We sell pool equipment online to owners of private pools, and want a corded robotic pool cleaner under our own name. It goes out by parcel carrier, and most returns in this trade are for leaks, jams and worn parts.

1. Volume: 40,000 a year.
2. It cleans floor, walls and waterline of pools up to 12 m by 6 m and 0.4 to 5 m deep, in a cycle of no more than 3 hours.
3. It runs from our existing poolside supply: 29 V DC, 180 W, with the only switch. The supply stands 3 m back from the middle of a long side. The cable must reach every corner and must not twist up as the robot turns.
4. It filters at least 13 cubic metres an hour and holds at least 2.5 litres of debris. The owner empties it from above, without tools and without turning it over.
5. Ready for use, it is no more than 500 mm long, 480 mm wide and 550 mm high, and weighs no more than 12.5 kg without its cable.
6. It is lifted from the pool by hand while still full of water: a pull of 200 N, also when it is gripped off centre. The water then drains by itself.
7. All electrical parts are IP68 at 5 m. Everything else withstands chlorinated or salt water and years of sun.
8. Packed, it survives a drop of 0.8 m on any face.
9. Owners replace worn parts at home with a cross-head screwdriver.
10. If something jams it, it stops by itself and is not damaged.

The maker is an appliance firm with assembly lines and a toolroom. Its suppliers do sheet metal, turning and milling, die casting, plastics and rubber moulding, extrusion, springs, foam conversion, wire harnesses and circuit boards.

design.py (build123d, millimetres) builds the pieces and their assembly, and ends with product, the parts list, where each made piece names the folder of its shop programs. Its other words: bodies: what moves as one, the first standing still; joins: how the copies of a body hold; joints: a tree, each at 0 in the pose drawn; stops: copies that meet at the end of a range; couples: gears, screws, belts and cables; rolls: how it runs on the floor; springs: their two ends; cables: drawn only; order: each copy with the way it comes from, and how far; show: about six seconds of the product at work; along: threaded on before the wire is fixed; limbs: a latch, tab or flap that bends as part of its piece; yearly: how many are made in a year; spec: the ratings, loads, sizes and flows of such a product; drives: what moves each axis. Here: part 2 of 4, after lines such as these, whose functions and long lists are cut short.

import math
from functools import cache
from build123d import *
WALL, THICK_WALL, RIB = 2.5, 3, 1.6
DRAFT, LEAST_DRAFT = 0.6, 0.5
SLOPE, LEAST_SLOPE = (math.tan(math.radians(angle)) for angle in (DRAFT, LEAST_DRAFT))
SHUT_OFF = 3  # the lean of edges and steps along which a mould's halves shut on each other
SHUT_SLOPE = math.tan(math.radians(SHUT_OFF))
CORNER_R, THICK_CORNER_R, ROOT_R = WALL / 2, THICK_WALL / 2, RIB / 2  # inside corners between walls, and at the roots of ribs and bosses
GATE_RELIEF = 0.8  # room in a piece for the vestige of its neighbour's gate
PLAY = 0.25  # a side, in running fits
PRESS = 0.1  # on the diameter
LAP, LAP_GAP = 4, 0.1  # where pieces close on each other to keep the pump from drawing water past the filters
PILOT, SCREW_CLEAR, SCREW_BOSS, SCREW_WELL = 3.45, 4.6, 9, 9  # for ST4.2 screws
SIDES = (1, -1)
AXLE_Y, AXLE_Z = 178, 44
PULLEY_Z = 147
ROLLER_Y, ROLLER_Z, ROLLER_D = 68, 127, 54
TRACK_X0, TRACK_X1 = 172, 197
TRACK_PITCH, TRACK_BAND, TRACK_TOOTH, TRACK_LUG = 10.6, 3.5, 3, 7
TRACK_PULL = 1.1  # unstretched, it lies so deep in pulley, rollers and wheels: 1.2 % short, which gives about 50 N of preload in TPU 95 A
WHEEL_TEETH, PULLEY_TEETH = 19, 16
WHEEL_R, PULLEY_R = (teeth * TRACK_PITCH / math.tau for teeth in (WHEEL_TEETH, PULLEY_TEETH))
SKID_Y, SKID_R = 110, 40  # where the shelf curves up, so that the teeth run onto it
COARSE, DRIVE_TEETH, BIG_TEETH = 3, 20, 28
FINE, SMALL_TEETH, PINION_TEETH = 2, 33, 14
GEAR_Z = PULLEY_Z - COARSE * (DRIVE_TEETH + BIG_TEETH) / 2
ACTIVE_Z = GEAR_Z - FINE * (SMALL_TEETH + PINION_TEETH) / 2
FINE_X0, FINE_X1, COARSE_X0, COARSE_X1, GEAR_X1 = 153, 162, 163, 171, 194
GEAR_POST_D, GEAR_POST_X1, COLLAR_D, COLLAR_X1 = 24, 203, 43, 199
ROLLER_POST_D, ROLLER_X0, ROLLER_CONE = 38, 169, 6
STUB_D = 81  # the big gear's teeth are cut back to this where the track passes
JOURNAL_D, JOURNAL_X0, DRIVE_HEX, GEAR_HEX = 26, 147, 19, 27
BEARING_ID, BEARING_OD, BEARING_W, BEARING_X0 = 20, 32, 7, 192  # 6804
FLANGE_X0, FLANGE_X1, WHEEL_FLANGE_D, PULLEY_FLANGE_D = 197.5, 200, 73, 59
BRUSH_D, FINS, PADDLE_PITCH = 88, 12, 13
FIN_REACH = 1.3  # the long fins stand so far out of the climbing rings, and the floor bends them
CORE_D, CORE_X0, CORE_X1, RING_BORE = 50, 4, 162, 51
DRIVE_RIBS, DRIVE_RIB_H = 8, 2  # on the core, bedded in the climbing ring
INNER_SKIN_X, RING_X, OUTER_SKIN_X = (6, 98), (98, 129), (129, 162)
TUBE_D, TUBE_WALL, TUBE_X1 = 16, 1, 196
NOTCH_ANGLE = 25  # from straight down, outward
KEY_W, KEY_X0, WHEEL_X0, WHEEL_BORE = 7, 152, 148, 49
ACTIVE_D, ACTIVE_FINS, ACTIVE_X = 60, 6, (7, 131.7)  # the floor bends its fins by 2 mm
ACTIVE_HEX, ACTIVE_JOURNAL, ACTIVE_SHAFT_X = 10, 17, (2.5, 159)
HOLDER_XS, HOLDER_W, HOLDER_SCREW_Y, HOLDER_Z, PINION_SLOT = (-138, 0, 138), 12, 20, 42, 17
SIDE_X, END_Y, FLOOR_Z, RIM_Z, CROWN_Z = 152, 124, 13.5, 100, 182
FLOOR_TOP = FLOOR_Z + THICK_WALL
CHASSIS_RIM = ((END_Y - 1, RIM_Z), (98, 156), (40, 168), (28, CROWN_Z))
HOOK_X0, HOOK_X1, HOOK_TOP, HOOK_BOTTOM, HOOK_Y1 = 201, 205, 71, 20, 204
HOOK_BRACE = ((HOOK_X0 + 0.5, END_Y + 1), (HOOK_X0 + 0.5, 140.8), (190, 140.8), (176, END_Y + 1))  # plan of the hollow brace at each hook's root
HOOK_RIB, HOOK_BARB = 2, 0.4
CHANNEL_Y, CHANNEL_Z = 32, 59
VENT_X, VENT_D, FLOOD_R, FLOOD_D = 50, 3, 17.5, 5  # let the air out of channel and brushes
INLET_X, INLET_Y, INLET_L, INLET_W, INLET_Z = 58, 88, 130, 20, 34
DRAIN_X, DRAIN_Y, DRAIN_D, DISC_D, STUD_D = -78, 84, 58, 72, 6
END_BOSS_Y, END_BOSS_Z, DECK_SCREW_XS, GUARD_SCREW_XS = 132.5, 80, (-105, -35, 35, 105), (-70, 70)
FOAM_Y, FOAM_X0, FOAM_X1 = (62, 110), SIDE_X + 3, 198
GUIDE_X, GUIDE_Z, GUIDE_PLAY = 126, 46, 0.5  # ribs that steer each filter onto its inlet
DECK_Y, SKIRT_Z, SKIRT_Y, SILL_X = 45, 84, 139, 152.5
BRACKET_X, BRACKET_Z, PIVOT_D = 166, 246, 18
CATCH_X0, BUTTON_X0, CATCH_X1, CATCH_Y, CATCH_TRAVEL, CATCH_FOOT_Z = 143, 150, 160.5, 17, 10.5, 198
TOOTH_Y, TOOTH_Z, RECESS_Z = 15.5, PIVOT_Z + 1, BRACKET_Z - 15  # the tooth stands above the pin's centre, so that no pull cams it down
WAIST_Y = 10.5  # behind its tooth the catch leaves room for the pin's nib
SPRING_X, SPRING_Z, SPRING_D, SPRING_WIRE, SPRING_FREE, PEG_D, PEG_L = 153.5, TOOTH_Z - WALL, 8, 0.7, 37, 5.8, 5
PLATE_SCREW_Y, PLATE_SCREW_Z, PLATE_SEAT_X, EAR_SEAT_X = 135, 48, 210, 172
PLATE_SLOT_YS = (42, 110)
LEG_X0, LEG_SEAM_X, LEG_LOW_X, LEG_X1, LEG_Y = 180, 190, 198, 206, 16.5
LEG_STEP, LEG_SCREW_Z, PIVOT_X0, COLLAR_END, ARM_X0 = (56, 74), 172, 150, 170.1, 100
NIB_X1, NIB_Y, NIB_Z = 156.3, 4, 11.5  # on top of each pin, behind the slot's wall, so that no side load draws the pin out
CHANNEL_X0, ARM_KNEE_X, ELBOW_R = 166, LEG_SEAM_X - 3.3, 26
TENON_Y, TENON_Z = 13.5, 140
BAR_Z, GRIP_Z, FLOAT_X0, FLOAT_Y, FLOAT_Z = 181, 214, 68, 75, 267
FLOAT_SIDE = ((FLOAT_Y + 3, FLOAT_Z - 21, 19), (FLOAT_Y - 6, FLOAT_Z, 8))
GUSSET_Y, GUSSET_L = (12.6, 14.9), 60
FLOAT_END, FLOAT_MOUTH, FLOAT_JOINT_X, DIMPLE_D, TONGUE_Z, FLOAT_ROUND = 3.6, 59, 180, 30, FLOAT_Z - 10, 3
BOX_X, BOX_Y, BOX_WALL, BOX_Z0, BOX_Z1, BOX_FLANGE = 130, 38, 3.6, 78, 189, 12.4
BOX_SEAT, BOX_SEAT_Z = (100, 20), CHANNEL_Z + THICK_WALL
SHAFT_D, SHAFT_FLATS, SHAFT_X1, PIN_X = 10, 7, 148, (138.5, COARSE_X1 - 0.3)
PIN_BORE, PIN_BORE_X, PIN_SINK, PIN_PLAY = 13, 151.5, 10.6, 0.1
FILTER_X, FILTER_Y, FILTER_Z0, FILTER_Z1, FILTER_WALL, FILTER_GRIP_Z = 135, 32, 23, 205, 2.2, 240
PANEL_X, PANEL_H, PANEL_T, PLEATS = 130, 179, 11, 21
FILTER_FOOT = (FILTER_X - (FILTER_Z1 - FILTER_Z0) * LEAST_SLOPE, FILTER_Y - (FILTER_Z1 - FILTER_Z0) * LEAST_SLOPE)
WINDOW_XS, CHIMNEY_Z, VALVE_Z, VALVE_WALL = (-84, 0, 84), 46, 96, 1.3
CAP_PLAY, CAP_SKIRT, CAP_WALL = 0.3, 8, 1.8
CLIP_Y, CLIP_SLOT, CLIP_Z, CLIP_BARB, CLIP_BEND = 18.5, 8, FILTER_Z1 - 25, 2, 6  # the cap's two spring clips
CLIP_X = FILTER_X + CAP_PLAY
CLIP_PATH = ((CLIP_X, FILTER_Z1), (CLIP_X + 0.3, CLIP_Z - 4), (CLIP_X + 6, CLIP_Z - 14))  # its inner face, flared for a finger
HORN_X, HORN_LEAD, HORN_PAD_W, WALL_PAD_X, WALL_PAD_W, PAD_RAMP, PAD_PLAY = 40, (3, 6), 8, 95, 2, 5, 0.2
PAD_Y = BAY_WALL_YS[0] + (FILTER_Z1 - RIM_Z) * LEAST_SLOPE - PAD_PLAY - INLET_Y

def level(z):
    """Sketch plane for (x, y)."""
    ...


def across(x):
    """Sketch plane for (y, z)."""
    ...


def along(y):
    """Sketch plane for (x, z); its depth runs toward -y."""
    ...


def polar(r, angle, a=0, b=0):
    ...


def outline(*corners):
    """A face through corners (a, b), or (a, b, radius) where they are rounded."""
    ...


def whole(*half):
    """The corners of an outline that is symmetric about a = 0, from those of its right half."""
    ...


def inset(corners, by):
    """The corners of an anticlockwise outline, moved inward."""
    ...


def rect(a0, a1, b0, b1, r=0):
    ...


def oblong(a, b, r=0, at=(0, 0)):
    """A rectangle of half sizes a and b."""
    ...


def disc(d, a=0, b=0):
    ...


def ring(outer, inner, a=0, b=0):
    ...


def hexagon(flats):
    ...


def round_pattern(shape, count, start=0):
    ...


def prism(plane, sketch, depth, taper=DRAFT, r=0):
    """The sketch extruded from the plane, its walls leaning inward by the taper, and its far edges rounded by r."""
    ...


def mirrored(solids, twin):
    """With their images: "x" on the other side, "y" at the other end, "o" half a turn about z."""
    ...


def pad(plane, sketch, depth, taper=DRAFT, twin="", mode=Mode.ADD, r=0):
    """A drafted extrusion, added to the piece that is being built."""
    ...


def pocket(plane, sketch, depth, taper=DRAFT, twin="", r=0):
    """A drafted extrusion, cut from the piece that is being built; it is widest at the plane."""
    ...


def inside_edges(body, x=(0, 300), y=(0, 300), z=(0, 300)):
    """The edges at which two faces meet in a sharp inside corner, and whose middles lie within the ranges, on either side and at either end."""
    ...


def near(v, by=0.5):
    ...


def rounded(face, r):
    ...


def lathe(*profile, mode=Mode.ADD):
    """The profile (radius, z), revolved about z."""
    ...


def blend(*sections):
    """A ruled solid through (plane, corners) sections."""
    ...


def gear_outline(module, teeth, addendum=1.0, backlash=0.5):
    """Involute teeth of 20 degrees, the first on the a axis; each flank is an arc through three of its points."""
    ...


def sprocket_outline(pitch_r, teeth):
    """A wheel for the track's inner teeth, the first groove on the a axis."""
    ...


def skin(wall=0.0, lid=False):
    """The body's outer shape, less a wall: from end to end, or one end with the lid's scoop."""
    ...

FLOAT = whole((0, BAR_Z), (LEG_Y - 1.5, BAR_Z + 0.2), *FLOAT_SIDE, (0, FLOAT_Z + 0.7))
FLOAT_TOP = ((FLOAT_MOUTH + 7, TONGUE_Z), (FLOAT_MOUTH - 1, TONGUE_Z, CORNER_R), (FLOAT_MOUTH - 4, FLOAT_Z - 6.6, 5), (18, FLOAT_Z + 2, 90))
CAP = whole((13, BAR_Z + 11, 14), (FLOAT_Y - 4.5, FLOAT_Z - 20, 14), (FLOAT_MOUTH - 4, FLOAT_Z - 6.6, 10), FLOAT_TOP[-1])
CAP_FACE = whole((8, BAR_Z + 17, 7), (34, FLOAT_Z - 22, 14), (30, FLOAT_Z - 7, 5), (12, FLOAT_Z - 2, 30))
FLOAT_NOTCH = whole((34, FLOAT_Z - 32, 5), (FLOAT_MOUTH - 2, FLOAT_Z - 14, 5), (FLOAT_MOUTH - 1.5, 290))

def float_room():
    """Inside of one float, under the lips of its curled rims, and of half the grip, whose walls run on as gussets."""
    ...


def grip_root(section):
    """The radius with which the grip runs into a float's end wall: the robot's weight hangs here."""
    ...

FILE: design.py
def tenon_room():
    """The hollow of a tenon, between its two cheeks"""
    low = TENON_Z - 25
    rise = BAR_Z - 0.5 - low
    ends = (CHANNEL_X0 - 6, LEG_SEAM_X - THICK_WALL + (LEG_SCREW_Z + SCREW_BOSS / 2 - low) * LEAST_SLOPE)
    cheek = [(x, TENON_Y - WALL + rise * LEAST_SLOPE - (LEG_SEAM_X - x) * SHUT_SLOPE, 2) for x in ends]
    return prism(level(low), outline(*cheek, *((x, -y, r) for x, y, r in reversed(cheek))), rise, LEAST_DRAFT, CORNER_R)[0]


def tenon():
    """Reaches down the leg's channel; its cheeks follow the elbow, and take the leg's moment into the float's walls"""
    x = LEG_X0 + WALL + 0.2
    elbow = outline((x, TENON_Z), (LEG_X1, TENON_Z), (LEG_X1, BAR_Z + 1), (150, BAR_Z + 1), (150, BAR_Z - 1.5), (x, BAR_Z - 2.1, ELBOW_R + WALL))
    half = prism(along(0), elbow & rect(CHANNEL_X0 + PLAY, LEG_X1, TENON_Z, GRIP_Z), LEG_Y, LEAST_DRAFT)[0] & prism(across(LEG_SEAM_X), rect(-TENON_Y, TENON_Y, 130, GRIP_Z), -40, SHUT_OFF)[0]
    return half + half.mirror(Plane.XZ) - tenon_room() - prism(across(LEG_SEAM_X), disc(SCREW_CLEAR, 0, LEG_SCREW_Z), -4, 0)


@cache
def make_handle_bar():
    plan = outline((FLOAT_X0, 0), (200, 0), (200, 80), (FLOAT_X0 + 1.2, 80))
    grip = whole((0, BAR_Z + 0.1), (LEG_Y - 1.7, BAR_Z + 0.4, 5), (LEG_Y - 1.7, GRIP_Z - 0.3, 5), (0, GRIP_Z))
    with BuildPart() as bar:
        pad(across(FLOAT_X0 - 1), outline(*FLOAT), LEG_SEAM_X + 1 - FLOAT_X0, 0)
        pad(level(170), plan, 110, 0, mode=Mode.INTERSECT)
        fillet([e for e in bar.edges() if e.center().X < FLOAT_X0 + 2 and e.center().Y > 1], FLOAT_ROUND)
        mirror(about=Plane.XZ)
        mirror(about=Plane.YZ)
        pad(across(-FLOAT_X0 - 4), outline(*grip), 2 * FLOAT_X0 + 8, 0)
        add(mirrored([grip_root(grip)], "x"))
        add(mirrored(float_room(), "x"), mode=Mode.SUBTRACT)
        add(mirrored([tenon()], "x"))
        fillet(inside_edges(bar.part, x=near(FLOAT_X0 + FLOAT_END), y=(GUSSET_Y[1] - 0.2, FLOAT_Y), z=(BAR_Z, TONGUE_Z - 3)), 1)
        fillet(inside_edges(bar.part, x=(FLOAT_X0 + 10, FLOAT_X0 + GUSSET_L - 10), y=near(GUSSET_Y[0]), z=(BAR_Z, BAR_Z + 5)), 1)
    return bar.part


def arm_top(x):
    """A point on top of the arm that reaches from the leg in under the float; next to the seam it rises faster."""
    knee = ARM_KNEE_X
    return x, BAR_Z - (LEG_SEAM_X - max(x, knee)) * SHUT_SLOPE - max(knee - x, 0) * LEAST_SLOPE


@cache
def make_inner_leg():
    front = whole((LEG_Y, -LEG_Y, LEG_Y - 0.1), (LEG_Y, 200))
    side = ((LEG_X0, -30), (LEG_SEAM_X + 9, -30), *map(arm_top, (LEG_SEAM_X + 9, ARM_KNEE_X, ARM_X0)), (ARM_X0, BAR_Z - 3), (LEG_X0, BAR_Z - 4.6, ELBOW_R))
    with BuildPart() as leg:
        pad(across(LEG_SEAM_X), outline(*front), ARM_X0 - LEG_SEAM_X)
        pad(along(50), outline(*side), 100, 0, mode=Mode.INTERSECT)
        fillet([e for e in leg.edges() if abs(e.center().X - LEG_X0) < 0.01 and abs(e.center().Y) > 5], 2)
        # Its channel is open under the float, for the bar's tenon
        room = prism(across(LEG_SEAM_X), outline(*inset(front, WALL)), CHANNEL_X0 - LEG_SEAM_X, SHUT_OFF)[0]
        room &= prism(along(50), outline((LEG_X0 + WALL, -30), (200, -30), (200, 200), (150, 200), (150, BAR_Z - 1.7), (LEG_X0 + WALL, BAR_Z - 2.3, ELBOW_R + WALL)), 100, 0)[0]
        add(room, mode=Mode.SUBTRACT)
        fillet(inside_edges(leg.part), 0.9)
        pad(across(LEG_X0 + 1), disc(PIVOT_D + 0.1), PIVOT_X0 - LEG_X0 - 1, 0.5)
        pad(across(LEG_X0), disc(PIVOT_D + 3), COLLAR_END - LEG_X0, 1)
        pad(across(NIB_X1), rect(-NIB_Y, NIB_Y, 5, NIB_Z, 1.5), PIVOT_X0 - NIB_X1)
        pocket(across(PIVOT_X0), disc(PIVOT_D - 5.2), LEG_X0 - PIVOT_X0, LEAST_DRAFT, r=CORNER_R)
        pad(across(LEG_X0 + 1), disc(SCREW_BOSS), LEG_SEAM_X - LEG_X0 - 1)
        pocket(across(LEG_SEAM_X), disc(PILOT), LEG_X0 - LEG_SEAM_X, LEAST_DRAFT)
        boss = prism(across(LEG_SEAM_X - 3), disc(SCREW_BOSS, 0, LEG_SCREW_Z), -30, -DRAFT)[0]
        add(boss & prism(along(50), outline(*inset(side, 1)), 100, 0)[0])
        pocket(across(LEG_SEAM_X - 3), disc(PILOT, 0, LEG_SCREW_Z), -12, LEAST_DRAFT)
        pad(across(LEG_X0 + 1), [rect(-LEG_Y + 1.5, LEG_Y - 1.5, z, z + RIB) for z in (25, 60, 95, 130)], LEG_SEAM_X - LEG_X0 - 1.5)
        fillet(inside_edges(leg.part, x=(LEG_X0 - 0.5, LEG_SEAM_X - 1), z=(0, 140)), ROOT_R)
    return leg.part


def cap_seat():
    horns = prism(across(LEG_SEAM_X), rect(-FLOAT_MOUTH - 0.8, FLOAT_MOUTH + 0.8, FLOAT_Z - 15, 290), 20, -SHUT_OFF)
    return prism(across(LEG_SEAM_X), outline(*inset(CAP, -0.3)), 20, -DRAFT) + horns


@cache
def make_leg_cover():
    front = whole((LEG_Y, -LEG_Y, LEG_Y - 0.1), (LEG_Y, BAR_Z + 1.7, 12), *FLOAT_SIDE)
    side = ((LEG_SEAM_X - 9, -40), (LEG_LOW_X, -40), (LEG_LOW_X, LEG_STEP[0], 15), (LEG_X1, LEG_STEP[1], 15), (LEG_X1, 300), (LEG_SEAM_X - 9, 300))
    shell = lambda wall: (prism(across(LEG_SEAM_X), outline(*inset(front, wall)), 20)[0] & prism(along(100), outline(*inset(side, wall)), 200, 0)[0]).solid()
    brow = lambda body: [e for e in body.edges() if e.bounding_box().min.X > LEG_SEAM_X + 1 and abs(e.center().Y) > 0.01 or e.bounding_box().min.X > LEG_SEAM_X + 1 and not 0 < e.center().Z < 200]
    with BuildPart() as cover:
        add(shell(0))
        fillet(brow(cover.part), 4)
        room = shell(WALL)
        collar = prism(across(LEG_SEAM_X), outline(*inset(CAP, -2.4)), 20, -DRAFT)
        bosses = prism(across(LEG_SEAM_X), [disc(SCREW_WELL + 3.5, 0, z) for z in (0, LEG_SCREW_Z)], 20, -DRAFT)
        add(room.fillet(1.5, brow(room)) - collar - bosses, mode=Mode.SUBTRACT)
        add(cap_seat(), mode=Mode.SUBTRACT)
        pocket(across(LEG_SEAM_X + WALL), [disc(SCREW_WELL - 0.4, 0, z) for z in (0, LEG_SCREW_Z)], 20, -DRAFT)
        pocket(across(LEG_SEAM_X), [disc(SCREW_CLEAR, 0, z) for z in (0, LEG_SCREW_Z)], WALL, 0)
    return cover.part


def float_cover_plan():
    """Its ends, drafted downward; the tongues stop short of the float's end wall."""
    x0, x1 = FLOAT_X0 + 0.8, FLOAT_JOINT_X
    return prism(level(FLOAT_Z + 4), rect(x0, x1, 2.2 - FLOAT_MOUTH, FLOAT_MOUTH - 2.2) + rect(x0 + 3, x1, -70, 70), -50)[0]


def float_dimple():
    return prism(level(FLOAT_Z + 2.5), disc(DIMPLE_D + 2, FLOAT_X0 + 7.8), -7, 8, 1)[0]


@cache
def make_float_cover():
    """Its tongues slide into the float, between the foam and the lips of the rims."""
    x0, top, foot = FLOAT_X0 + 0.8, whole((FLOAT_TOP[0][0], 200), *FLOAT_TOP), TONGUE_Z - 2.2
    with BuildPart() as cover:
        pad(across(x0), outline(*top) & rect(-70, 70, foot, 290), FLOAT_JOINT_X - x0, 0)
        pad(across(x0), outline(*inset(FLOAT_NOTCH, 0.3)) & rect(-70, 70, 230, foot), 2.9, 0)
        underside = inset([corner[:2] if corner[1] == TONGUE_Z else corner for corner in top], 2.2)
        room = prism(across(x0), outline(*underside), 130, 0)[0] & prism(level(230), rect(x0 + 2.3, 200, -70, 70), 50)[0]
        add(room - prism(level(FLOAT_Z - 7), disc(DIMPLE_D + 4.4, x0 + 7), 12, -8), mode=Mode.SUBTRACT)
        fillet(inside_edges(cover.part, y=(0, FLOAT_MOUTH - 6), z=(TONGUE_Z, 300)), 1)
        add(float_dimple(), mode=Mode.SUBTRACT)
        add(float_cover_plan(), mode=Mode.INTERSECT)
    return cover.part


@cache
def make_float_cap():
    """A shield with a facet on each side; its flange is caught behind the leg cover."""
    tip = LEG_X1 + 5
    dimple = lambda d, z: prism(Plane((tip - 2, 0, z)).rotated((0, 2, 0)), disc(d), 14, -8)
    with BuildPart() as cap:
        add(blend((across(FLOAT_JOINT_X), CAP), (across(LEG_X1 - 1), inset(CAP, 0.3)), (across(LEG_X1 + 0.5), inset(CAP, 1.8)), (across(tip), CAP_FACE)))
        pad(across(FLOAT_JOINT_X), outline(*inset(CAP, -1.8)) & rect(-80, 80, BAR_Z, FLOAT_Z - 28), LEG_SEAM_X - 0.1 - FLOAT_JOINT_X)
        cove = [(across(LEG_X1 - back), inset(CAP, by)) for back, by in ((3, 2.6), (2, 3.1), (1.3, 3.9))]
        room = blend((across(FLOAT_JOINT_X), inset(CAP, 2.2)), *cove, (across(tip - 2.3), inset(CAP_FACE, 1)))
        add(room - dimple(DIMPLE_D + 4.4, FLOAT_Z - 7), mode=Mode.SUBTRACT)
        add(dimple(DIMPLE_D, FLOAT_Z - 4.5), mode=Mode.SUBTRACT)
        fillet(inside_edges(cap.part, x=(LEG_SEAM_X + 0.5, 300), y=(0, 20), z=(FLOAT_Z - 8, 300)), 1)
    return cap.part


@cache
def make_float_core():
    """Closed-cell foam"""
    under_tongue = TONGUE_Z - 1.4
    section = outline(*whole((13.6, BAR_Z + 2.8, 3), (FLOAT_Y - 3.4, FLOAT_Z - 24.5, 9), (FLOAT_MOUTH + 7, under_tongue, 3), (FLOAT_MOUTH - 5, under_tongue, 3), (40, FLOAT_Z - 7.4, 6)))
    with BuildPart() as core:
        pad(across(FLOAT_JOINT_X), section, FLOAT_X0 + FLOAT_END + 0.2 - FLOAT_JOINT_X)
        pocket(across(FLOAT_X0 + FLOAT_END), rect(GUSSET_Y[0] - 1, GUSSET_Y[1] + 2, BAR_Z, GRIP_Z), GUSSET_L, twin="y")
    return core.part


def under_catch():
    """All that lies under the top of the catch's foot."""
    near, far = mirrored(prism(along(0), rect(CATCH_X0 - 30, CATCH_X1 + 30, CATCH_FOOT_Z - 40, CATCH_FOOT_Z + 3.2), 70), "y")
    return near + far


def spring_pocket():
    return prism(level(CATCH_FOOT_Z), rect(CATCH_X0 + 3.2, CATCH_X1 - 2.2, WALL - WAIST_Y, WAIST_Y - WALL, 2), SPRING_Z - CATCH_FOOT_Z)[0]


@cache
def make_handle_catch():
    """Its tooth keeps the handle's pin at one end of the slot until the button is pressed; its foot is the floor of the deck's baffle.

    While the deck is fitted, it hangs in the deck's recess by the hook on its button.
    """
    foot, back, button_z, hook_z = CATCH_FOOT_Z + 3.2, CATCH_X0 + 0.8, BRACKET_Z - 10, RECESS_Z + CATCH_TRAVEL + 0.5
    frame = outline((back, foot - 1), (CATCH_X1, foot - 1), (CATCH_X1, TOOTH_Z), (back + 2.8, TOOTH_Z), (back + 2.8, button_z), (BUTTON_X0 + 1, button_z),
                    (BUTTON_X0 + 1, button_z + 2.6), (back, button_z + 2.6))
    button = rect(BUTTON_X0, CATCH_X1, button_z, BRACKET_Z + 2, 1.5) - rect(BUTTON_X0 + 2.4, CATCH_X1 - 2.4, button_z + 2.4, BRACKET_Z - 0.4)
    hook = outline((CATCH_X1 - 1, hook_z + 0.4), (CATCH_X1 + 1.3, hook_z - 0.2), (CATCH_X1 + 1.3, hook_z + 1.2), (CATCH_X1 - 1, hook_z + 4))
    with BuildPart() as catch:
        pad(level(foot), rect(CATCH_X0 - 0.35, BRACKET_X - 3.45, 5.05 - DECK_Y, DECK_Y - 5.05, CORNER_R), CATCH_FOOT_Z - foot)
        add(under_catch(), mode=Mode.INTERSECT)
        pad(along(0), frame, WAIST_Y, twin="y")
        pad(along(0), rect(CATCH_X1 - WALL, CATCH_X1, foot - 1, TOOTH_Z), TOOTH_Y, twin="y")
        pad(along(0), button, CATCH_Y, twin="y")
        pad(along(0), hook, 5, twin="y")
        add(spring_pocket(), mode=Mode.SUBTRACT)
        pad(level(SPRING_Z), disc(PEG_D, SPRING_X), -PEG_L, 8)
    return catch.part


@cache
def make_catch_spring():
    with BuildPart() as spring:
        pad(level(0), ring(SPRING_D, SPRING_D - 2 * SPRING_WIRE), SPRING_Z - CROWN_Z, 0)
    return spring.part


# Chassis

HOOK_FACE = Plane((HOOK_X0, 0, HOOK_BOTTOM), x_dir=(0, 1, 0), z_dir=(1, 0, SLOPE))


def tub_room():
    return prism(level(FLOOR_TOP), oblong(SIDE_X - 3.9, END_Y - 0.4), 200, -LEAST_DRAFT)[0]


def skid_outline(wall=0):
    """All that lies over the shelf's underside and its two skids."""
    return outline(*inset(whole((SKID_Y + SKID_R, FLOOR_Z, SKID_R), (SKID_Y + SKID_R, 270)), wall))


def side_pocket():
    """The room inside the track's loop."""
    return prism(across(HOOK_X0 + 1), rect(-END_Y - 0.5, END_Y + 0.5, 0, 260) & skid_outline(WALL - 0.1), SIDE_X - HOOK_X0 - 1)[0]


def brace_pocket(z):
    """The hollow in a hook's brace, from its top or its foot to the web at the plate's screw."""
    plan = outline(*inset(HOOK_BRACE, WALL)) & rect(150, HOOK_X0 - 1.5, END_Y + 3.4, AXLE_Y)
    return prism(level(z), rounded(plan.face(), CORNER_R), PLATE_SCREW_Z + math.copysign(WALL / 2, z - PLATE_SCREW_Z) - z, r=ROOT_R)[0]


def plate_pilot():
    return prism(across(PLATE_SEAT_X - 2), disc(PILOT, PLATE_SCREW_Y, PLATE_SCREW_Z), -15, LEAST_DRAFT)[0]


def pulley_bore():
    return prism(across(COARSE_X0), disc(JOURNAL_D + 2 * PLAY, 0, PULLEY_Z), -16, LEAST_DRAFT)[0]

@cache
def make_chassis():
    end = lambda z: (END_Y + 2.7 + (z - FLOOR_Z) * SLOPE, z)
    rim = whole(end(FLOOR_Z), end(RIM_Z), *CHASSIS_RIM)
    arch = whole((CHASSIS_RIM[0][0], 0), *CHASSIS_RIM)
    axle, top = (AXLE_Y, AXLE_Z - HOOK_BOTTOM), HOOK_TOP - HOOK_BOTTOM
    seat = TUBE_D / 2 + 0.025
    finger = ((-12.2, -7, 0.7), (-10.6, -7, 0.7), (-10.6, 10), (-9.2, 10), (HOOK_BARB - seat, 4.5), (HOOK_BARB - seat, 0))  # springs aside for the journal cap
    at_axle = lambda face: face.rotate(Axis.Z, 180 + NOTCH_ANGLE).translate(axle)
    blank = ((END_Y + 0.5, 0), (HOOK_Y1, 0, 14), (HOOK_Y1, top, 27), (END_Y + 0.5, top))
    hook = outline(*blank) - disc(2 * seat, *axle) - at_axle(outline((seat, 0), (seat, 6), (10.5, 13), (10.5, 45), (-12.2, 45), *finger))
    within_rib = outline(*inset(blank, WALL)) + at_axle(rect(-15, 13, 0, 45))
    end_bosses = [(x, END_BOSS_Y) for x in DECK_SCREW_XS + GUARD_SCREW_XS]
    holder_bosses = [(x, s * HOLDER_SCREW_Y) for x in HOLDER_XS for s in SIDES]
    brace_y = HOOK_BRACE[1][1]
    flare = ((HOOK_X0 + 1.3, END_Y + 1), (HOOK_X0 + 1.3, brace_y + 3), (HOOK_X0 - 0.4, brace_y + 3), (HOOK_X0 - 0.4, brace_y, THICK_CORNER_R))  # runs into the hook with a radius
    foot_x, wall_y = HOOK_BRACE[3][0] + 2, end(HOOK_TOP)[0] - 0.05
    run_out = ((foot_x, wall_y, THICK_WALL), (foot_x - 3, wall_y), (foot_x - 3, END_Y + 1))
    brace = prism(level(HOOK_TOP), outline(*flare, HOOK_BRACE[2], *run_out), HOOK_BOTTOM - HOOK_TOP)[0] - brace_pocket(HOOK_TOP) - brace_pocket(HOOK_BOTTOM)
    bay_x, bay_y = (half + GUIDE_PLAY for half in FILTER_FOOT)
    guides = [outline((INLET_Y + bay_y, FLOOR_Z + 1), (END_Y + 1, FLOOR_Z + 1), (END_Y + 1, RIM_Z - 2), (INLET_Y + bay_y + 0.35, GUIDE_Z)),
              outline((CHANNEL_Y + 1, FLOOR_Z + 1), (INLET_Y - bay_y, FLOOR_Z + 1), (INLET_Y - bay_y - 0.35, GUIDE_Z), (BOX_Y + 7, BOX_Z0 - 4), (CHANNEL_Y + 2, BOX_Z0 - 4))]
    guides = [rib & prism(level(FLOOR_Z), oblong(1.4, 200, at=(GUIDE_X, 0)), 90, LEAST_DRAFT)[0] for rib in prism(across(GUIDE_X - 2), guides, 4, 0)]
    end_guide = outline((bay_x, FLOOR_Z + 1), (SIDE_X - 2, FLOOR_Z + 1), (SIDE_X - 2, GUIDE_Z + 80), (bay_x + 0.6, GUIDE_Z + 25))
    guides.append(prism(along(INLET_Y + 2), end_guide, 4, 0)[0] & prism(level(FLOOR_Z), oblong(200, 1.5, at=(0, INLET_Y)), 115, LEAST_DRAFT)[0])
    flange = prism(across(SIDE_X), (outline(*arch) - outline(*inset(arch, WALL))) & rect(-130, 130, RIM_Z, 200), 14)[0]
    flange &= skin(WALL + LAP_GAP) + prism(level(PULLEY_Z), rect(0, COARSE_X0 - 0.2, 4.9 - DECK_Y, DECK_Y - 4.9), 40, 0)
    with BuildPart() as chassis:
        # Tub, with a channel for the active brush and a shelf for the track on each side
        pad(across(-SIDE_X), outline(*rim), 2 * SIDE_X, 0)
        pad(across(SIDE_X), outline(*whole(end(FLOOR_Z), end(HOOK_TOP))) & skid_outline(), HOOK_X0 + 0.5 - SIDE_X, 0, "x")
        add([tub_room(), *mirrored([side_pocket()], "x")], mode=Mode.SUBTRACT)
        pad(level(FLOOR_TOP), oblong(SIDE_X - 1, CHANNEL_Y + THICK_WALL), BOX_SEAT_Z - FLOOR_TOP, r=THICK_WALL + THICK_CORNER_R)
        pocket(level(FLOOR_Z), oblong(SIDE_X - 3.3, CHANNEL_Y), CHANNEL_Z - FLOOR_Z)
        fillet(inside_edges(chassis.part, z=(FLOOR_TOP - 1, HOOK_TOP - 1)), THICK_CORNER_R)
        # Posts for rollers and gear, the pulley's bush, and a flange that closes on the deck's flank
        pad(across(SIDE_X), disc(ROLLER_POST_D + 3, ROLLER_Y, ROLLER_Z), ROLLER_X0 - 0.5 - SIDE_X, twin="xy")
        pad(across(ROLLER_X0 - 1), disc(ROLLER_POST_D, ROLLER_Y, ROLLER_Z), FLANGE_X0 + 1 - ROLLER_X0, twin="xy")
        pocket(across(FLANGE_X0), disc(ROLLER_POST_D - 4.4, ROLLER_Y, ROLLER_Z), SIDE_X - FLANGE_X0, twin="xy")
        pad(across(SIDE_X), disc(SCREW_BOSS, ROLLER_Y, ROLLER_Z), EAR_SEAT_X - 2 - SIDE_X, twin="xy")
        pad(across(SIDE_X), disc(JOURNAL_D + 6.5, 0, PULLEY_Z), COARSE_X0 - 0.3 - SIDE_X, twin="x")
        add(mirrored([flange], "x"))
        fillet(inside_edges(chassis.part, x=near(SIDE_X), z=(RIM_Z + 2, CROWN_Z)), CORNER_R)
        pocket(across(EAR_SEAT_X - 2), disc(PILOT, ROLLER_Y, ROLLER_Z), SIDE_X + 2 - EAR_SEAT_X, LEAST_DRAFT, "xy")
        pad(across(SIDE_X), disc(GEAR_POST_D, 0, GEAR_Z), GEAR_X1 + 0.3 - SIDE_X, LEAST_DRAFT, "x")
        pad(across(SIDE_X), disc(GEAR_POST_D + 5, 0, GEAR_Z), FINE_X0 - 0.3 - SIDE_X, 0, "x")
        pad(across(GEAR_X1), disc(GEAR_POST_D - 1.2, 0, GEAR_Z), GEAR_POST_X1 - GEAR_X1, 0, "x")
        pocket(across(GEAR_POST_X1), disc(GEAR_POST_D - 5.6, 0, GEAR_Z), SIDE_X - GEAR_POST_X1, LEAST_DRAFT, "x", CORNER_R)
        add(mirrored([pulley_bore()], "x"), mode=Mode.SUBTRACT)
        # Ribs round the foam blocks; the inlets' spigots with a lead-in for the filters, and their guides
        ribs = [rect(FOAM_Y[0] + 20, END_Y + 1, HOOK_TOP - 3, HOOK_TOP - 0.1), rect(FOAM_Y[1] - 0.8, END_Y + 1, PLATE_SCREW_Z - 1.6, PLATE_SCREW_Z + 1.6),
                rect(FOAM_Y[0] - 1.8, FOAM_Y[0] + 0.8, FLOOR_Z + 1, 56)]
        plan = outline((SIDE_X, 0), (FOAM_X1, 0), (FOAM_X1, FOAM_Y[1] - 10), (HOOK_X1 - 0.6, END_Y - 6), (HOOK_X1 - 0.6, AXLE_Y), (SIDE_X, AXLE_Y))
        spigot = lambda wall: oblong(INLET_L / 2 + wall, INLET_W / 2 + wall, 1.8 + wall, (INLET_X, INLET_Y))
        pad(level(FLOOR_TOP), spigot(2.2), INLET_Z - 4 - FLOOR_TOP, twin="o")
        fillet(inside_edges(chassis.part, x=(0, SIDE_X - 5), z=near(FLOOR_TOP)), 1)
        add(mirrored([rib & prism(level(0), plan, HOOK_TOP, 0)[0] for rib in prism(across(SIDE_X), ribs, HOOK_X1 - SIDE_X, LEAST_DRAFT)], "xy"))
        fillet(inside_edges(chassis.part, x=(SIDE_X - 0.5, HOOK_X0), z=(FLOOR_TOP - 1, HOOK_TOP - 1)), ROOT_R)
        cove = outline((0, 0, THICK_CORNER_R), (0, 2), (-1, 2), (-1, -1), (2, -1), (2, 0)).translate((SIDE_X - 0.1, HOOK_TOP - 0.2))
        pad(along(END_Y - 0.5), cove, END_Y - FOAM_Y[0] - 21, 0, "xy")
        add(mirrored(guides, "xy"))
        fillet(inside_edges(chassis.part, x=(GUIDE_X - 2, SIDE_X - 1), y=(CHANNEL_Y, END_Y + 1), z=(FLOOR_TOP - 1, RIM_Z - 3)), ROOT_R)
        pad(level(INLET_Z - 4), spigot(2.05), 4, 20, "o")
        # Two braced brush hooks on each side, and the peg for the catch's spring
        pad(HOOK_FACE, hook, HOOK_X1 + HOOK_RIB - HOOK_X0, 1, "xy")
        pocket(HOOK_FACE.offset(HOOK_X1 + HOOK_RIB + 1 - HOOK_X0), within_rib, -HOOK_RIB - 1, 1.5, "xy")
        pad(across(HOOK_X0 + 2), disc(SCREW_BOSS + 1, PLATE_SCREW_Y, PLATE_SCREW_Z), PLATE_SEAT_X - HOOK_X0 - 4, twin="xy")
        pad(across(HOOK_X0 + 1), disc(SCREW_BOSS, PLATE_SCREW_Y, PLATE_SCREW_Z), -11, 0, "xy")
        add(mirrored([brace], "xy"))
        add(mirrored([plate_pilot()], "xy"), mode=Mode.SUBTRACT)
        pad(level(CROWN_Z - 1), disc(PEG_D, SPRING_X), SPRING_Z - PEG_L - CATCH_TRAVEL + 1 - CROWN_Z, 2, "x")
        # Openings and bosses for the active brush, seats for the motor unit
        pocket(across(SIDE_X + 2), outline(*whole((11, 10), (10, ACTIVE_Z + 10, 9.8))), -7, 0, "x")
        pocket(level(FLOOR_Z), rect(SIDE_X, COARSE_X0 + 1, -PINION_SLOT, PINION_SLOT), 4.6, 0, "x")
        pocket(level(FLOOR_Z), [oblong(5, 7, at=(HOOK_X0 - 11, y)) for y in PLATE_SLOT_YS], 3.8, 25, "xy")
        pad(level(CHANNEL_Z), [disc(SCREW_BOSS, *at) for at in holder_bosses], HOLDER_Z + THICK_WALL - CHANNEL_Z)
        fillet(inside_edges(chassis.part, x=(0, SIDE_X - 6), y=near(HOLDER_SCREW_Y, SCREW_BOSS), z=near(CHANNEL_Z)), ROOT_R)
        pocket(level(HOLDER_Z + THICK_WALL), [disc(PILOT, *at) for at in holder_bosses], 15, LEAST_DRAFT)
        pad(level(BOX_SEAT_Z), ring(14, 10.2, *BOX_SEAT), 3, 3, "xy")
        pocket(level(CHANNEL_Z), disc(SCREW_CLEAR, *BOX_SEAT), THICK_WALL, 0, "xy")
        pocket(level(CHANNEL_Z), disc(VENT_D, VENT_X), THICK_WALL, 0, "x")
        # Inlets, drains, and the bosses for deck and guards
        pocket(level(FLOOR_Z), oblong(INLET_L / 2, INLET_W / 2, 2, (INLET_X, INLET_Y)), INLET_Z - FLOOR_Z, twin="o")
        pocket(level(FLOOR_Z), oblong(INLET_L / 2 + 1.5, INLET_W / 2 + 1.5, 3.5, (INLET_X, INLET_Y)), 2.8, 30, "o")
        pocket(level(FLOOR_Z), ring(DISC_D + 7, DISC_D + 1, DRAIN_X, DRAIN_Y), 0.7, 20, "o")
        drain = (disc(DRAIN_D) - disc(14) - round_pattern(rect(0, DRAIN_D, -2, 2), 4, 45)).faces() + [disc(STUD_D)]
        pocket(level(FLOOR_Z), [face.translate((DRAIN_X, DRAIN_Y)) for face in drain], THICK_WALL, 0, "o")
        pad(level(RIM_Z), [disc(8.4, x, y) + rect(x - 1.2, x + 1.2, END_Y + 2, y) for x, y in end_bosses], END_BOSS_Z - RIM_Z, twin="y")
        pocket(level(RIM_Z), [disc(PILOT, x, END_BOSS_Y) for x in DECK_SCREW_XS], -18, LEAST_DRAFT, "y")
        pocket(level(END_BOSS_Z), [disc(PILOT, x, END_BOSS_Y) for x in GUARD_SCREW_XS], 18, LEAST_DRAFT, "y")
    return chassis.part


@cache
def make_foam_block_a():
    """Squeezed between the shelf and three ribs; its cut corner lets it in one way only, and its tapered nose clears their roots."""
    y0, y1 = FOAM_Y
    section = outline((y0, FLOOR_TOP - 1, 3), (y1, FLOOR_TOP - 1, 3), (y1, HOOK_TOP - 2.2, 3), (y0 + 15, HOOK_TOP - 2.2, 3), (y0, HOOK_TOP - 12, 3))
    with BuildPart() as block:
        pad(across(FOAM_X0), section, FOAM_X1 - FOAM_X0, DRAFT)
        pad(across(FOAM_X0), section, SIDE_X - FOAM_X0, 40)
    return block.part


@cache
def make_foam_block_b():
    with BuildPart() as block:
        add(make_foam_block_a())
        mirror(about=Plane.XZ, mode=Mode.REPLACE)
    return block.part


@cache
def make_drain_disc():
    """Hangs under the floor by its stud: suction shuts it, and water inside opens it."""
    with BuildPart() as flap:
        lathe((0, -2), (DISC_D / 2 - 1, -1.6), (DISC_D / 2, -1), (DISC_D / 2, 0), (STUD_D / 2, 0), (STUD_D / 2, THICK_WALL), (STUD_D / 2 + 0.7, THICK_WALL),
              (STUD_D / 2 + 0.7, THICK_WALL + 0.8), (1.8, THICK_WALL + 4), (0, THICK_WALL + 4))
    return flap.part


# Track drive

@cache
def track_path(pull=TRACK_PULL):
    """The pitch line as (length, start, heading, curvature) stretches, clockwise from the top of the pulley."""
    roller, skid = ROLLER_D / 2 + TRACK_LUG + TRACK_BAND / 2, SKID_R + TRACK_TOOTH + TRACK_BAND / 2
    half = [(ROLLER_Y, ROLLER_Z, pull - roller), (AXLE_Y, AXLE_Z, WHEEL_R - pull), (SKID_Y, FLOOR_Z + SKID_R, skid)]
    wheels = [(0, PULLEY_Z, PULLEY_R - pull), *half, *((-y, z, r) for y, z, r in half[::-1]), (0, PULLEY_Z, PULLEY_R - pull)]
    rim = lambda wheel, heading: Vector(*polar(wheel[2], math.degrees(heading) + 90, *wheel[:2]))
    stretches, heading = [], 0
    for a, b in zip(wheels, wheels[1:] + [None]):
        span = math.dist(a[:2], b[:2]) if b else 0
        leave = math.atan2(b[1] - a[1], b[0] - a[0]) + math.asin((b[2] - a[2]) / span) if b else 0
        stretches.append((abs(a[2]) * ((heading - leave) * math.copysign(1, a[2]) % math.tau), rim(a, heading), heading, 1 / a[2]))
        if b:
            stretches.append(((rim(b, leave) - rim(a, leave)).length, rim(a, leave), leave, 0))
        heading = leave
    return stretches


TRACK_LENGTH, FITTED_LENGTH = (sum(stretch[0] for stretch in track_path(pull)) for pull in (TRACK_PULL, 0))
TRACK_TEETH = 2 * round(FITTED_LENGTH / TRACK_PITCH / 2)


def on_track(run, out=0):
    """The point so far along the pitch line and so far outside it."""
    run %= TRACK_LENGTH
    for length, start, heading, bend in track_path():
        if run <= length + 1e-9:
            break
        run -= length
    normal = lambda angle: Vector(-math.sin(angle), math.cos(angle))
    if bend:
        return start - normal(heading) / bend + normal(heading - run * bend) * (1 / bend + out)
    return start + Vector(math.cos(heading), math.sin(heading)) * run + normal(heading) * out


def wheel_phase(y):
    """The angle at which the brush wheel at y has a groove, under the middle one of the teeth that it holds."""
    teeth = [on_track(k * TRACK_LENGTH / TRACK_TEETH) for k in range(TRACK_TEETH)]
    tooth = max(teeth, key=lambda p: p.X * y)
    return math.degrees(math.atan2(tooth.Y - AXLE_Z, tooth.X - y))


@cache
def make_track():
    half, pitch, width = TRACK_BAND / 2, TRACK_LENGTH / TRACK_TEETH, (TRACK_X1 - TRACK_X0) / 2
    block = lambda run, root, tip, z0, z1: [tuple(on_track(run + s, out))[:2] for s, out in ((-root, z0), (root, z0), (tip, z1), (-tip, z1))]

    def loop(out):
        edges, run = [], 0
        for length, _, _, bend in track_path():
            points = [on_track(run + length * k / 2, out) for k in range(3)]
            edges.append(Edge.make_three_point_arc(*points) if bend else Edge.make_line(points[0], points[2]))
            run += length
        return Face(Wire(edges))

    middle = across(TRACK_X0 + width)
    teeth = [outline(*block(k * pitch, 2.6, 1.75, -half + 0.4, -half - TRACK_TOOTH)) for k in range(TRACK_TEETH)]
    lug = lambda k, x, drop: (middle.offset(x), block(2 * k * pitch, 3.3 - abs(x) * 0.02, 1.8 - abs(x) * 0.02, half - 0.6, half + TRACK_LUG - drop))
    with BuildPart() as track:
        pad(across(TRACK_X0), loop(half) - loop(-half) + teeth, 2 * width, 0)
        add([blend(lug(k, -width, 2.5), lug(k, 3 - width, 0), lug(k, width - 3, 0), lug(k, width, 2.5)) for k in range(TRACK_TEETH // 2)])
    return track.part


@cache
def make_drive_pulley():
    """Its web lies back from the drive gear, which seats on its rim."""
    back, seat = COARSE_X1 + GATE_RELIEF, BEARING_ID + PRESS / 2
    web = back + THICK_WALL
    with BuildPart() as pulley:
        pad(level(FLANGE_X0), sprocket_outline(PULLEY_R, PULLEY_TEETH), COARSE_X1 - FLANGE_X0, LEAST_DRAFT)
        lathe((15, FLANGE_X0), (PULLEY_FLANGE_D / 2, FLANGE_X0), (PULLEY_FLANGE_D / 2 - 0.1, FLANGE_X1, 1.5), (15, FLANGE_X1))
        pocket(level(FLANGE_X1), disc(40), web - FLANGE_X1, LEAST_DRAFT)
        pad(level(web), disc(BEARING_ID + 3), BEARING_X0 - web)
        fillet(inside_edges(pulley.part, z=near(web)), CORNER_R)
        pad(level(web), round_pattern(rect(10, 20.5, -0.8, 0.8), 6), 13)
        lathe((0, BEARING_X0), (seat / 2, BEARING_X0), (seat / 2, BEARING_X0 + BEARING_W), (seat / 2 - 0.6, FLANGE_X1 - 0.4), (0, FLANGE_X1 - 0.4))
        pocket(level(FLANGE_X1), disc(BEARING_ID - 4.2), web - FLANGE_X1, r=CORNER_R)
        pad(level(COARSE_X1), hexagon(GEAR_HEX), COARSE_X0 - COARSE_X1)
        pocket(level(COARSE_X1), disc(40) - hexagon(GEAR_HEX), GATE_RELIEF, r=0.6)
        pad(level(COARSE_X0), disc(JOURNAL_D), JOURNAL_X0 - COARSE_X0, LEAST_DRAFT)
        corners = round_pattern(disc(2 * CORNER_R, (DRIVE_HEX + 0.6) / math.sqrt(3) - CORNER_R + 0.05), 6)  # relieved, so that the pin drives on the flats
        pocket(level(JOURNAL_X0), hexagon(DRIVE_HEX + 0.6) + corners, COARSE_X1 - JOURNAL_X0, LEAST_DRAFT)
        pocket(level(JOURNAL_X0), hexagon(DRIVE_HEX + 1.8), 2, 25)
    return pulley.part


@cache
def make_drive_gear():
    with BuildPart() as gear:
        pad(level(COARSE_X0), gear_outline(COARSE, DRIVE_TEETH, 0.75), COARSE_X1 - COARSE_X0, 0)
        pocket(level(COARSE_X0), disc(49.5) - hexagon(GEAR_HEX + 5), 5, 2)
        pocket(level(COARSE_X1), hexagon(GEAR_HEX - PRESS / 2), COARSE_X0 - COARSE_X1)
    return gear.part


def shaft_section(play=0):
    return disc(SHAFT_D + play) & oblong(SHAFT_D, (SHAFT_FLATS + play) / 2)


@cache
def make_drive_pin():
    """Hexagon bar that couples the gearmotor's two flats to the pulley; it is pushed in from outside."""
    (x0, x1), pilot = PIN_X, SHAFT_FLATS / 2
    with BuildPart() as pin:
        pad(level(x0), hexagon(DRIVE_HEX), x1 - x0, 0)
        lathe((0, x0), (PIN_SINK / 2, x0), (pilot, x0 + PIN_SINK / 2 - pilot), (pilot, PIN_BORE_X - 1.8), (PIN_BORE / 2, PIN_BORE_X), (PIN_BORE / 2, x1), (0, x1), mode=Mode.SUBTRACT)
        pocket(level(x0), shaft_section(PIN_PLAY), x1 - x0, 0)
    return pin.part


@cache
def make_compound_gear():
    web, spoke_top, rim, hub = COARSE_X0 + WALL, GEAR_X1 - 1.5, 73.5, GEAR_POST_D + 4.9
    bays = (ring(rim - 0.2, hub + 0.2) - round_pattern(rect(0, rim, -0.8, 0.8), 10)).faces()
    with BuildPart() as gear:
        pad(level(COARSE_X0), gear_outline(COARSE, BIG_TEETH, 0.75), GEAR_X1 - COARSE_X0, LEAST_DRAFT)
        pocket(level(GEAR_X1), ring(STUB_D + 20, STUB_D - 0.4), COARSE_X1 - 0.5 - GEAR_X1, LEAST_DRAFT)
        pad(level(COARSE_X0), gear_outline(FINE, SMALL_TEETH, backlash=0.4), FINE_X0 - COARSE_X0, LEAST_DRAFT)
        pocket(level(GEAR_X1), ring(rim, hub), spoke_top - GEAR_X1)
        pocket(level(spoke_top), [rounded(bay, 2) for bay in bays], web - spoke_top, LEAST_DRAFT, r=CORNER_R)
        pocket(level(FINE_X0), ring(56.5, GEAR_POST_D + 5.5), COARSE_X0 - FINE_X0, r=CORNER_R)
        pocket(level(FINE_X0), disc(GEAR_POST_D + 2 * PLAY), GEAR_X1 - FINE_X0, LEAST_DRAFT)
    return gear.part


@cache
def make_gear_collar():
    bore, z = (GEAR_POST_D - 1.2 - PRESS) / 2, GEAR_X1 + 0.3
    with BuildPart() as collar:
        lathe((bore + 0.4, z), (COLLAR_D / 2, z), (COLLAR_D / 2 - 0.1, z + 2.4, 1), (bore + 3, z + 2.4), (bore + 2.9, COLLAR_X1), (bore, COLLAR_X1), (bore, z + 0.4))
    return collar.part


@cache
def make_guide_roller():
    """Its inner end is a cone, which presses down and tightens the track as the roller is pushed on"""
    x0, x1, hub, bore = ROLLER_X0 + ROLLER_CONE, FLANGE_X0 + 0.5, ROLLER_POST_D + 4.6, ROLLER_POST_D + 2 * PLAY
    with BuildPart() as roller:
        lathe((0, ROLLER_X0), (hub / 2, ROLLER_X0), (ROLLER_D / 2 + 0.1, x0), (ROLLER_D / 2 - 0.12, x1, 1), (0, x1))
        pad(level(x1), disc(hub), FLANGE_X1 - x1, 1)
        pocket(level(x1), ring(ROLLER_D - 4.8, hub), x0 - x1, LEAST_DRAFT)
        pocket(level(ROLLER_X0), disc(bore), FLANGE_X1 - ROLLER_X0)
        pocket(level(ROLLER_X0), disc(bore + 1.4), 1.5, 30)
    return roller.part


# Main brushes

def core_d(x):
    """The core is thickest at the climbing ring's outer side, where its mould parts."""
    return CORE_D + 2 * (RING_X[1] - abs(x - RING_X[1]) - CORE_X0) * LEAST_SLOPE


CORE_BORE = core_d(CORE_X1) - 4.4


@cache
def make_brush_core():
    """Ribs drive the climbing ring; they and a bead at the small end keep the skins in place."""
    (x0, x1), bead = RING_X, INNER_SKIN_X[0]
    r = lambda x: core_d(x) / 2
    rib = prism(along(2), outline((r(x0) - 1, x0), (r(x1) + DRIVE_RIB_H - 0.3, x0 + 4), (r(x1) + DRIVE_RIB_H, x1), (r(x0) - 1, x1)), 4, 0)[0]
    rib &= prism(level(x1), oblong(CORE_D, 1.1), x0 - x1, LEAST_DRAFT)[0]
    with BuildPart() as core:
        lathe((0, CORE_X0), (r(bead) - 0.2, CORE_X0), (r(bead) + 0.8, bead - 0.6), (r(bead) + 0.8, bead), (r(bead), bead), (r(x1), x1), (r(CORE_X1), CORE_X1), (0, CORE_X1))
        add(round_pattern(rib, DRIVE_RIBS))
        pocket(level(CORE_X1), disc(CORE_BORE), CORE_X0 + WALL - CORE_X1, LEAST_DRAFT)
        pad(level(CORE_X0), disc(TUBE_D + 6), PLAY - CORE_X0)
        pad(level(CORE_X0 + WALL), disc(TUBE_D + 6), 14)
        pocket(level(CORE_X0 + WALL + 14), disc(TUBE_D + 2 * PLAY + 0.2), -22, LEAST_DRAFT)
        pocket(level(CORE_X1), oblong(CORE_D, KEY_W / 2 + 0.1), KEY_X0 - CORE_X1)
        pocket(level(CORE_X0), round_pattern(disc(FLOOD_D, FLOOD_R), 4, 45), WALL, 0)
    return core.part


@cache
def make_brush_wheel():
    web, bore = TRACK_X0 - 0.5, CORE_BORE + PRESS
    with BuildPart() as wheel:
        pad(level(web), sprocket_outline(WHEEL_R, WHEEL_TEETH), FLANGE_X0 - web, LEAST_DRAFT)
        pocket(level(FLANGE_X0), disc(WHEEL_BORE), web - FLANGE_X0, LEAST_DRAFT)
        pocket(level(FLANGE_X0), disc(WHEEL_BORE + 1.2), -1.5, 35)  # leads the flange's spigot in, and clears its root
        pad(level(web), disc(WHEEL_FLANGE_D), CORE_X1 + 0.3 - web, 1)
        pocket(level(CORE_X1), disc(WHEEL_FLANGE_D - 5.6), web - WALL - CORE_X1, 2)
        pad(level(CORE_X1), disc(bore), WHEEL_X0 - CORE_X1, LEAST_DRAFT)
        pad(level(CORE_X1), disc(bore), web - CORE_X1, -LEAST_DRAFT)
        pad(level(web - 1), oblong(CORE_D, KEY_W / 2 + 0.1) & disc(core_d(CORE_X1) - 1), KEY_X0 + 1 - web)
        pocket(level(WHEEL_X0), disc(bore - 4), web - WALL - WHEEL_X0, LEAST_DRAFT)
        pad(level(web), disc(TUBE_D + 5.8), FLANGE_X1 - web, LEAST_DRAFT)
        pocket(level(web - WALL), disc(TUBE_D + 2 * PLAY - 0.1), FLANGE_X1 + WALL - web, -LEAST_DRAFT)
        pocket(level(web), round_pattern(disc(FLOOD_D, FLOOD_R), 4, 45), -WALL, 0)
    return wheel.part


@cache
def make_wheel_flange():
    with BuildPart() as flange:
        lathe((11, FLANGE_X0), (WHEEL_FLANGE_D / 2, FLANGE_X0), (WHEEL_FLANGE_D / 2 - 0.1, FLANGE_X1, 1.5), (28, FLANGE_X1), (27.6, FLANGE_X1 - 0.6), (26.4, FLANGE_X1 - 0.6), (26, FLANGE_X1), (11.1, FLANGE_X1))
        pad(level(FLANGE_X0), ring(WHEEL_BORE + PRESS, 45), -8, LEAST_DRAFT)
        for radius, end in ((CORNER_R, 0), (ROOT_R, -1)):
            fillet(inside_edges(flange.part, z=near(FLANGE_X0)).sort_by(SortBy.RADIUS)[end], radius)
    return flange.part


def brush_skin(x0, x1, nose):
    """Long fins, with a row of tapered paddles between each two."""
    bore, tip = lambda x: core_d(x) / 2 - 0.55, BRUSH_D / 2 + FIN_REACH
    count = int((x1 - x0) / PADDLE_PITCH)
    places = [(x0 + x1) / 2 + (k - (count - 1) / 2) * PADDLE_PITCH for k in range(count)]
    slits = [corner for x in places[1:-1:2] for corner in ((tip, x + 7.3), (tip - 10, x + 7.1), (tip - 10, x + 5.9), (tip, x + 5.7))[::-1]]
    fin = prism(along(0.75), outline((bore(x0) + 1, x0), (tip, x0 + 0.3, nose), *slits, (tip, x1 - 0.3, 2), (bore(x1) + 1, x1)), 1.5, 0)[0]
    section = lambda r, x, width, thick: (across(r), whole((width / 2, x - thick / 2), (width / 2, x + thick / 2)))
    paddles = [blend(section(bore(x0) + 0.5, x, 9, 2.1), section(BRUSH_D / 2 - 0.3, x, 5.5, 1.5)) for x in places]
    with BuildPart() as sleeve:
        lathe((0, x0), (bore(x0) + 2, x0), (bore(x1) + 2, x1), (0, x1))
        add(round_pattern(fin, FINS) + [copy for paddle in paddles for copy in round_pattern(paddle, FINS, 180 / FINS)])
        lathe((0, x0), (bore(x0), x0), (bore(x1), x1), (0, x1), mode=Mode.SUBTRACT)
    return sleeve.part


@cache
def make_inner_skin():
    return brush_skin(*INNER_SKIN_X, 8)


@cache
def make_outer_skin():
    return brush_skin(*OUTER_SKIN_X, 2)


@cache
def make_climbing_ring():
    with BuildPart() as foam:
        pad(level(RING_X[0]), ring(BRUSH_D, RING_BORE), RING_X[1] - RING_X[0], 0)
    return foam.part


@cache
def make_centre_tube():
    with BuildPart() as tube:
        pad(level(-TUBE_X1), ring(TUBE_D, TUBE_D - 2 * TUBE_WALL), 2 * TUBE_X1, 0)
    return tube.part


@cache
def make_journal_cap():
    plug, head = TUBE_D / 2 - TUBE_WALL + PRESS / 2, HOOK_X1 + 0.1
    with BuildPart() as cap:
        lathe((4.3, TUBE_X1 - 8), (plug - 0.6, TUBE_X1 - 8), (plug - 0.07, TUBE_X1 - 6.5), (plug, TUBE_X1), (TUBE_D / 2 - 0.1, TUBE_X1), (TUBE_D / 2, head),
              (11.5, head), (11.4, head + 3, 1.2), (4.6, head + 3))
    return cap.part


# Active brush

@cache
def make_active_shaft():
    with BuildPart() as shaft:
        pad(level(ACTIVE_SHAFT_X[0]), hexagon(ACTIVE_HEX), ACTIVE_SHAFT_X[1] - ACTIVE_SHAFT_X[0], 0)
    return shaft.part


@cache
def make_active_fins():
    (x0, x1), tip, count = ACTIVE_X, ACTIVE_D / 2, 10
    slits = [corner for x in (x0 + (x1 - x0) * k / count for k in range(1, count)) for corner in ((tip, x - 0.9), (tip - 9, x - 0.7), (tip - 9, x + 0.7), (tip, x + 0.9))]
    with BuildPart() as fins:
        pad(level(x0), disc(19), x1 - x0, 0)
        add(round_pattern(prism(along(0.9), outline((8, x0), (tip, x0 + 0.3), *slits, (tip, x1 - 0.3), (8, x1)), 1.8, 0)[0], ACTIVE_FINS))
        pocket(level(x0), hexagon(ACTIVE_HEX - 0.2), x1 - x0, 0)
    return fins.part


@cache
def make_active_journal():
    with BuildPart() as journal:
        pad(level(ACTIVE_X[0]), disc(ACTIVE_JOURNAL), PLAY - ACTIVE_X[0])
        pocket(level(ACTIVE_X[0]), hexagon(ACTIVE_HEX - 0.02), ACTIVE_SHAFT_X[0] - ACTIVE_X[0], LEAST_DRAFT)
    return journal.part


@cache
def make_brush_pinion():
    with BuildPart() as pinion:
        pad(level(FINE_X0), gear_outline(FINE, PINION_TEETH, backlash=0.4), FINE_X1 - FINE_X0, LEAST_DRAFT)
        pocket(level(FINE_X1), ring(18, 15), -5, 1)
        pad(level(FINE_X0), disc(ACTIVE_JOURNAL + 0.25), ACTIVE_X[1] - FINE_X0, LEAST_DRAFT)
        pocket(level(ACTIVE_X[1]), hexagon(ACTIVE_HEX + 0.3), ACTIVE_SHAFT_X[1] - ACTIVE_X[1], LEAST_DRAFT)
    return pinion.part


def holder_section():
    legs = [rect(y - 1.3, y + 1.3, ACTIVE_Z + 7.5, HOLDER_Z + 1) for y in (-7, 7)]
    return disc(ACTIVE_JOURNAL + 6.5, 0, ACTIVE_Z) + legs + rect(-HOLDER_SCREW_Y - 6, HOLDER_SCREW_Y + 6, HOLDER_Z, HOLDER_Z + THICK_WALL)


@cache
def make_active_holder():
    with BuildPart() as holder:
        pad(across(0), holder_section(), HOLDER_W / 2, LEAST_DRAFT, "x")
        pocket(across(0), disc(ACTIVE_JOURNAL + 2 * PLAY, 0, ACTIVE_Z), HOLDER_W / 2, -LEAST_DRAFT, "x")
        pocket(level(HOLDER_Z - 1), disc(SCREW_CLEAR, 0, HOLDER_SCREW_Y), THICK_WALL + 2, 0, "y")
    return holder.part


@cache
def make_pinion_holder():
    """An outer holder, with a shield that shuts the slot under the pinion against grit and raised drains"""
    face, inner, top = HOLDER_W / 2, FINE * (PINION_TEETH + 2) + 1.6, FLOOR_Z - 0.1
    dish = (disc(inner + 4.6, 0, ACTIVE_Z) & rect(-20, 20, 0, top)) + rect(-PINION_SLOT - 1.5, PINION_SLOT + 1.5, top - 2.2, top)
    with BuildPart() as holder:
        pad(across(face), holder_section(), -HOLDER_W, LEAST_DRAFT)
        pad(across(face), dish + rect(-9, 9, top - 1, ACTIVE_Z - 7), -WALL, LEAST_DRAFT)
        pad(across(face), dish - disc(inner, 0, ACTIVE_Z), COARSE_X0 + 1.5 - HOLDER_XS[2] - face, LEAST_DRAFT)
        pocket(across(face), disc(ACTIVE_JOURNAL + 2 * PLAY + 0.2, 0, ACTIVE_Z), -HOLDER_W, LEAST_DRAFT)
        pocket(level(HOLDER_Z - 1), disc(SCREW_CLEAR, 0, HOLDER_SCREW_Y), THICK_WALL + 2, 0, "y")
    return holder.part


# Filters, drawn about the middle of their bay

def chimney(wall, r=4.4):
    return oblong(INLET_L / 2 + 2.5 + wall, INLET_W / 2 + 2.5 + wall, r + wall, (INLET_X, 0))


def filter_room():
    return prism(level(FILTER_Z1), oblong(FILTER_X - FILTER_WALL, FILTER_Y - FILTER_WALL, 2.6), FILTER_Z0 + FILTER_WALL - FILTER_Z1, LEAST_DRAFT)[0]


@cache
def make_filter_frame():
    foot, floor, rail = FLOOR_TOP + VALVE_WALL, FILTER_Z0 + FILTER_WALL, FILTER_FOOT[1] - FILTER_WALL - PANEL_T - 0.1
    windows = [rect(x - 39, x + 39, FILTER_Z0 + 12, FILTER_Z1 - 16, 5) for x in WINDOW_XS]
    tip = CLIP_X + 0.25 + CLIP_BARB
    barb = outline((FILTER_X - 1, CLIP_Z + 0.1), (tip, CLIP_Z + 0.1), (tip, CLIP_Z + 1.5), (FILTER_X - 1, CLIP_Z + 12))
    with BuildPart() as frame:
        pad(level(FILTER_Z1), oblong(FILTER_X, FILTER_Y, 4.8), FILTER_Z0 - FILTER_Z1, LEAST_DRAFT)
        add(filter_room(), mode=Mode.SUBTRACT)
        pocket(along(FILTER_Y + 1), windows, 6, 2, "y")
        for y in (2 - CLIP_SLOT, 0, CLIP_SLOT - 2):
            pad(along(y + 1), barb, 2, 0, "x")
        pad(level(floor), chimney(VALVE_WALL + 2), CHIMNEY_Z - floor)
        pad(level(FILTER_Z0), chimney(VALVE_WALL + 2), foot - FILTER_Z0)
        pad(level(FILTER_Z0), rect(FILTER_X - 4.6, FILTER_X - 2.6, -24, 24), FLOOR_TOP - FILTER_Z0, twin="x")
        pocket(level(foot), chimney(VALVE_WALL), CHIMNEY_Z - foot)
        pad(level(floor), [rect(x, x + 12, rail - 1.6, rail) for x in (-FILTER_X + 3, -60)], 30, LEAST_DRAFT, "y")
        pad(level(floor), rect(FILTER_X - 9, FILTER_X - 3, rail - 1.6, rail), 8, twin="y")
    return frame.part


def grip_opening():
    return rect(-48, 48, FILTER_Z1 + 7, FILTER_GRIP_Z - 7, 9)


def clip_front():
    """All that lies outboard of a clip's inner face, within its width."""
    side = outline((CLIP_X, FILTER_Z1 + 9), *CLIP_PATH, (CLIP_X + 40, CLIP_PATH[-1][1]), (CLIP_X + 40, FILTER_Z1 + 9))
    return prism(along(30), side, 60, 0)[0] & prism(level(FILTER_Z1 + 9), oblong(200, CLIP_Y), -60, SHUT_OFF)[0]


def clip_window():
    """Runs down through the cap's top and the clip, to the sill that catches the frame's barbs."""
    return prism(level(CLIP_Z), rect(CLIP_X + 0.2, 200, 0.3 - CLIP_SLOT, CLIP_SLOT - 0.3), 35, -SHUT_OFF)[0]

def cap_pad(x, width):
    """Stands out of the cap's skirt; its ramp leads it in between the bay's wall and a horn"""
    skirt, foot, top = FILTER_Y + CAP_PLAY + CAP_WALL - 0.3, FILTER_Z1 - CAP_SKIRT, FILTER_Z1 + FILTER_WALL
    side = outline((skirt, foot), (PAD_Y, foot + PAD_RAMP), (PAD_Y + 1, top), (skirt, top))
    up, down = (prism(level(FILTER_Z1), oblong(width / 2, PAD_Y, at=(x, 0)), depth)[0] for depth in (FILTER_WALL, -CAP_SKIRT))
    return prism(across(x - width), side, 2 * width, 0)[0] & (up + down)
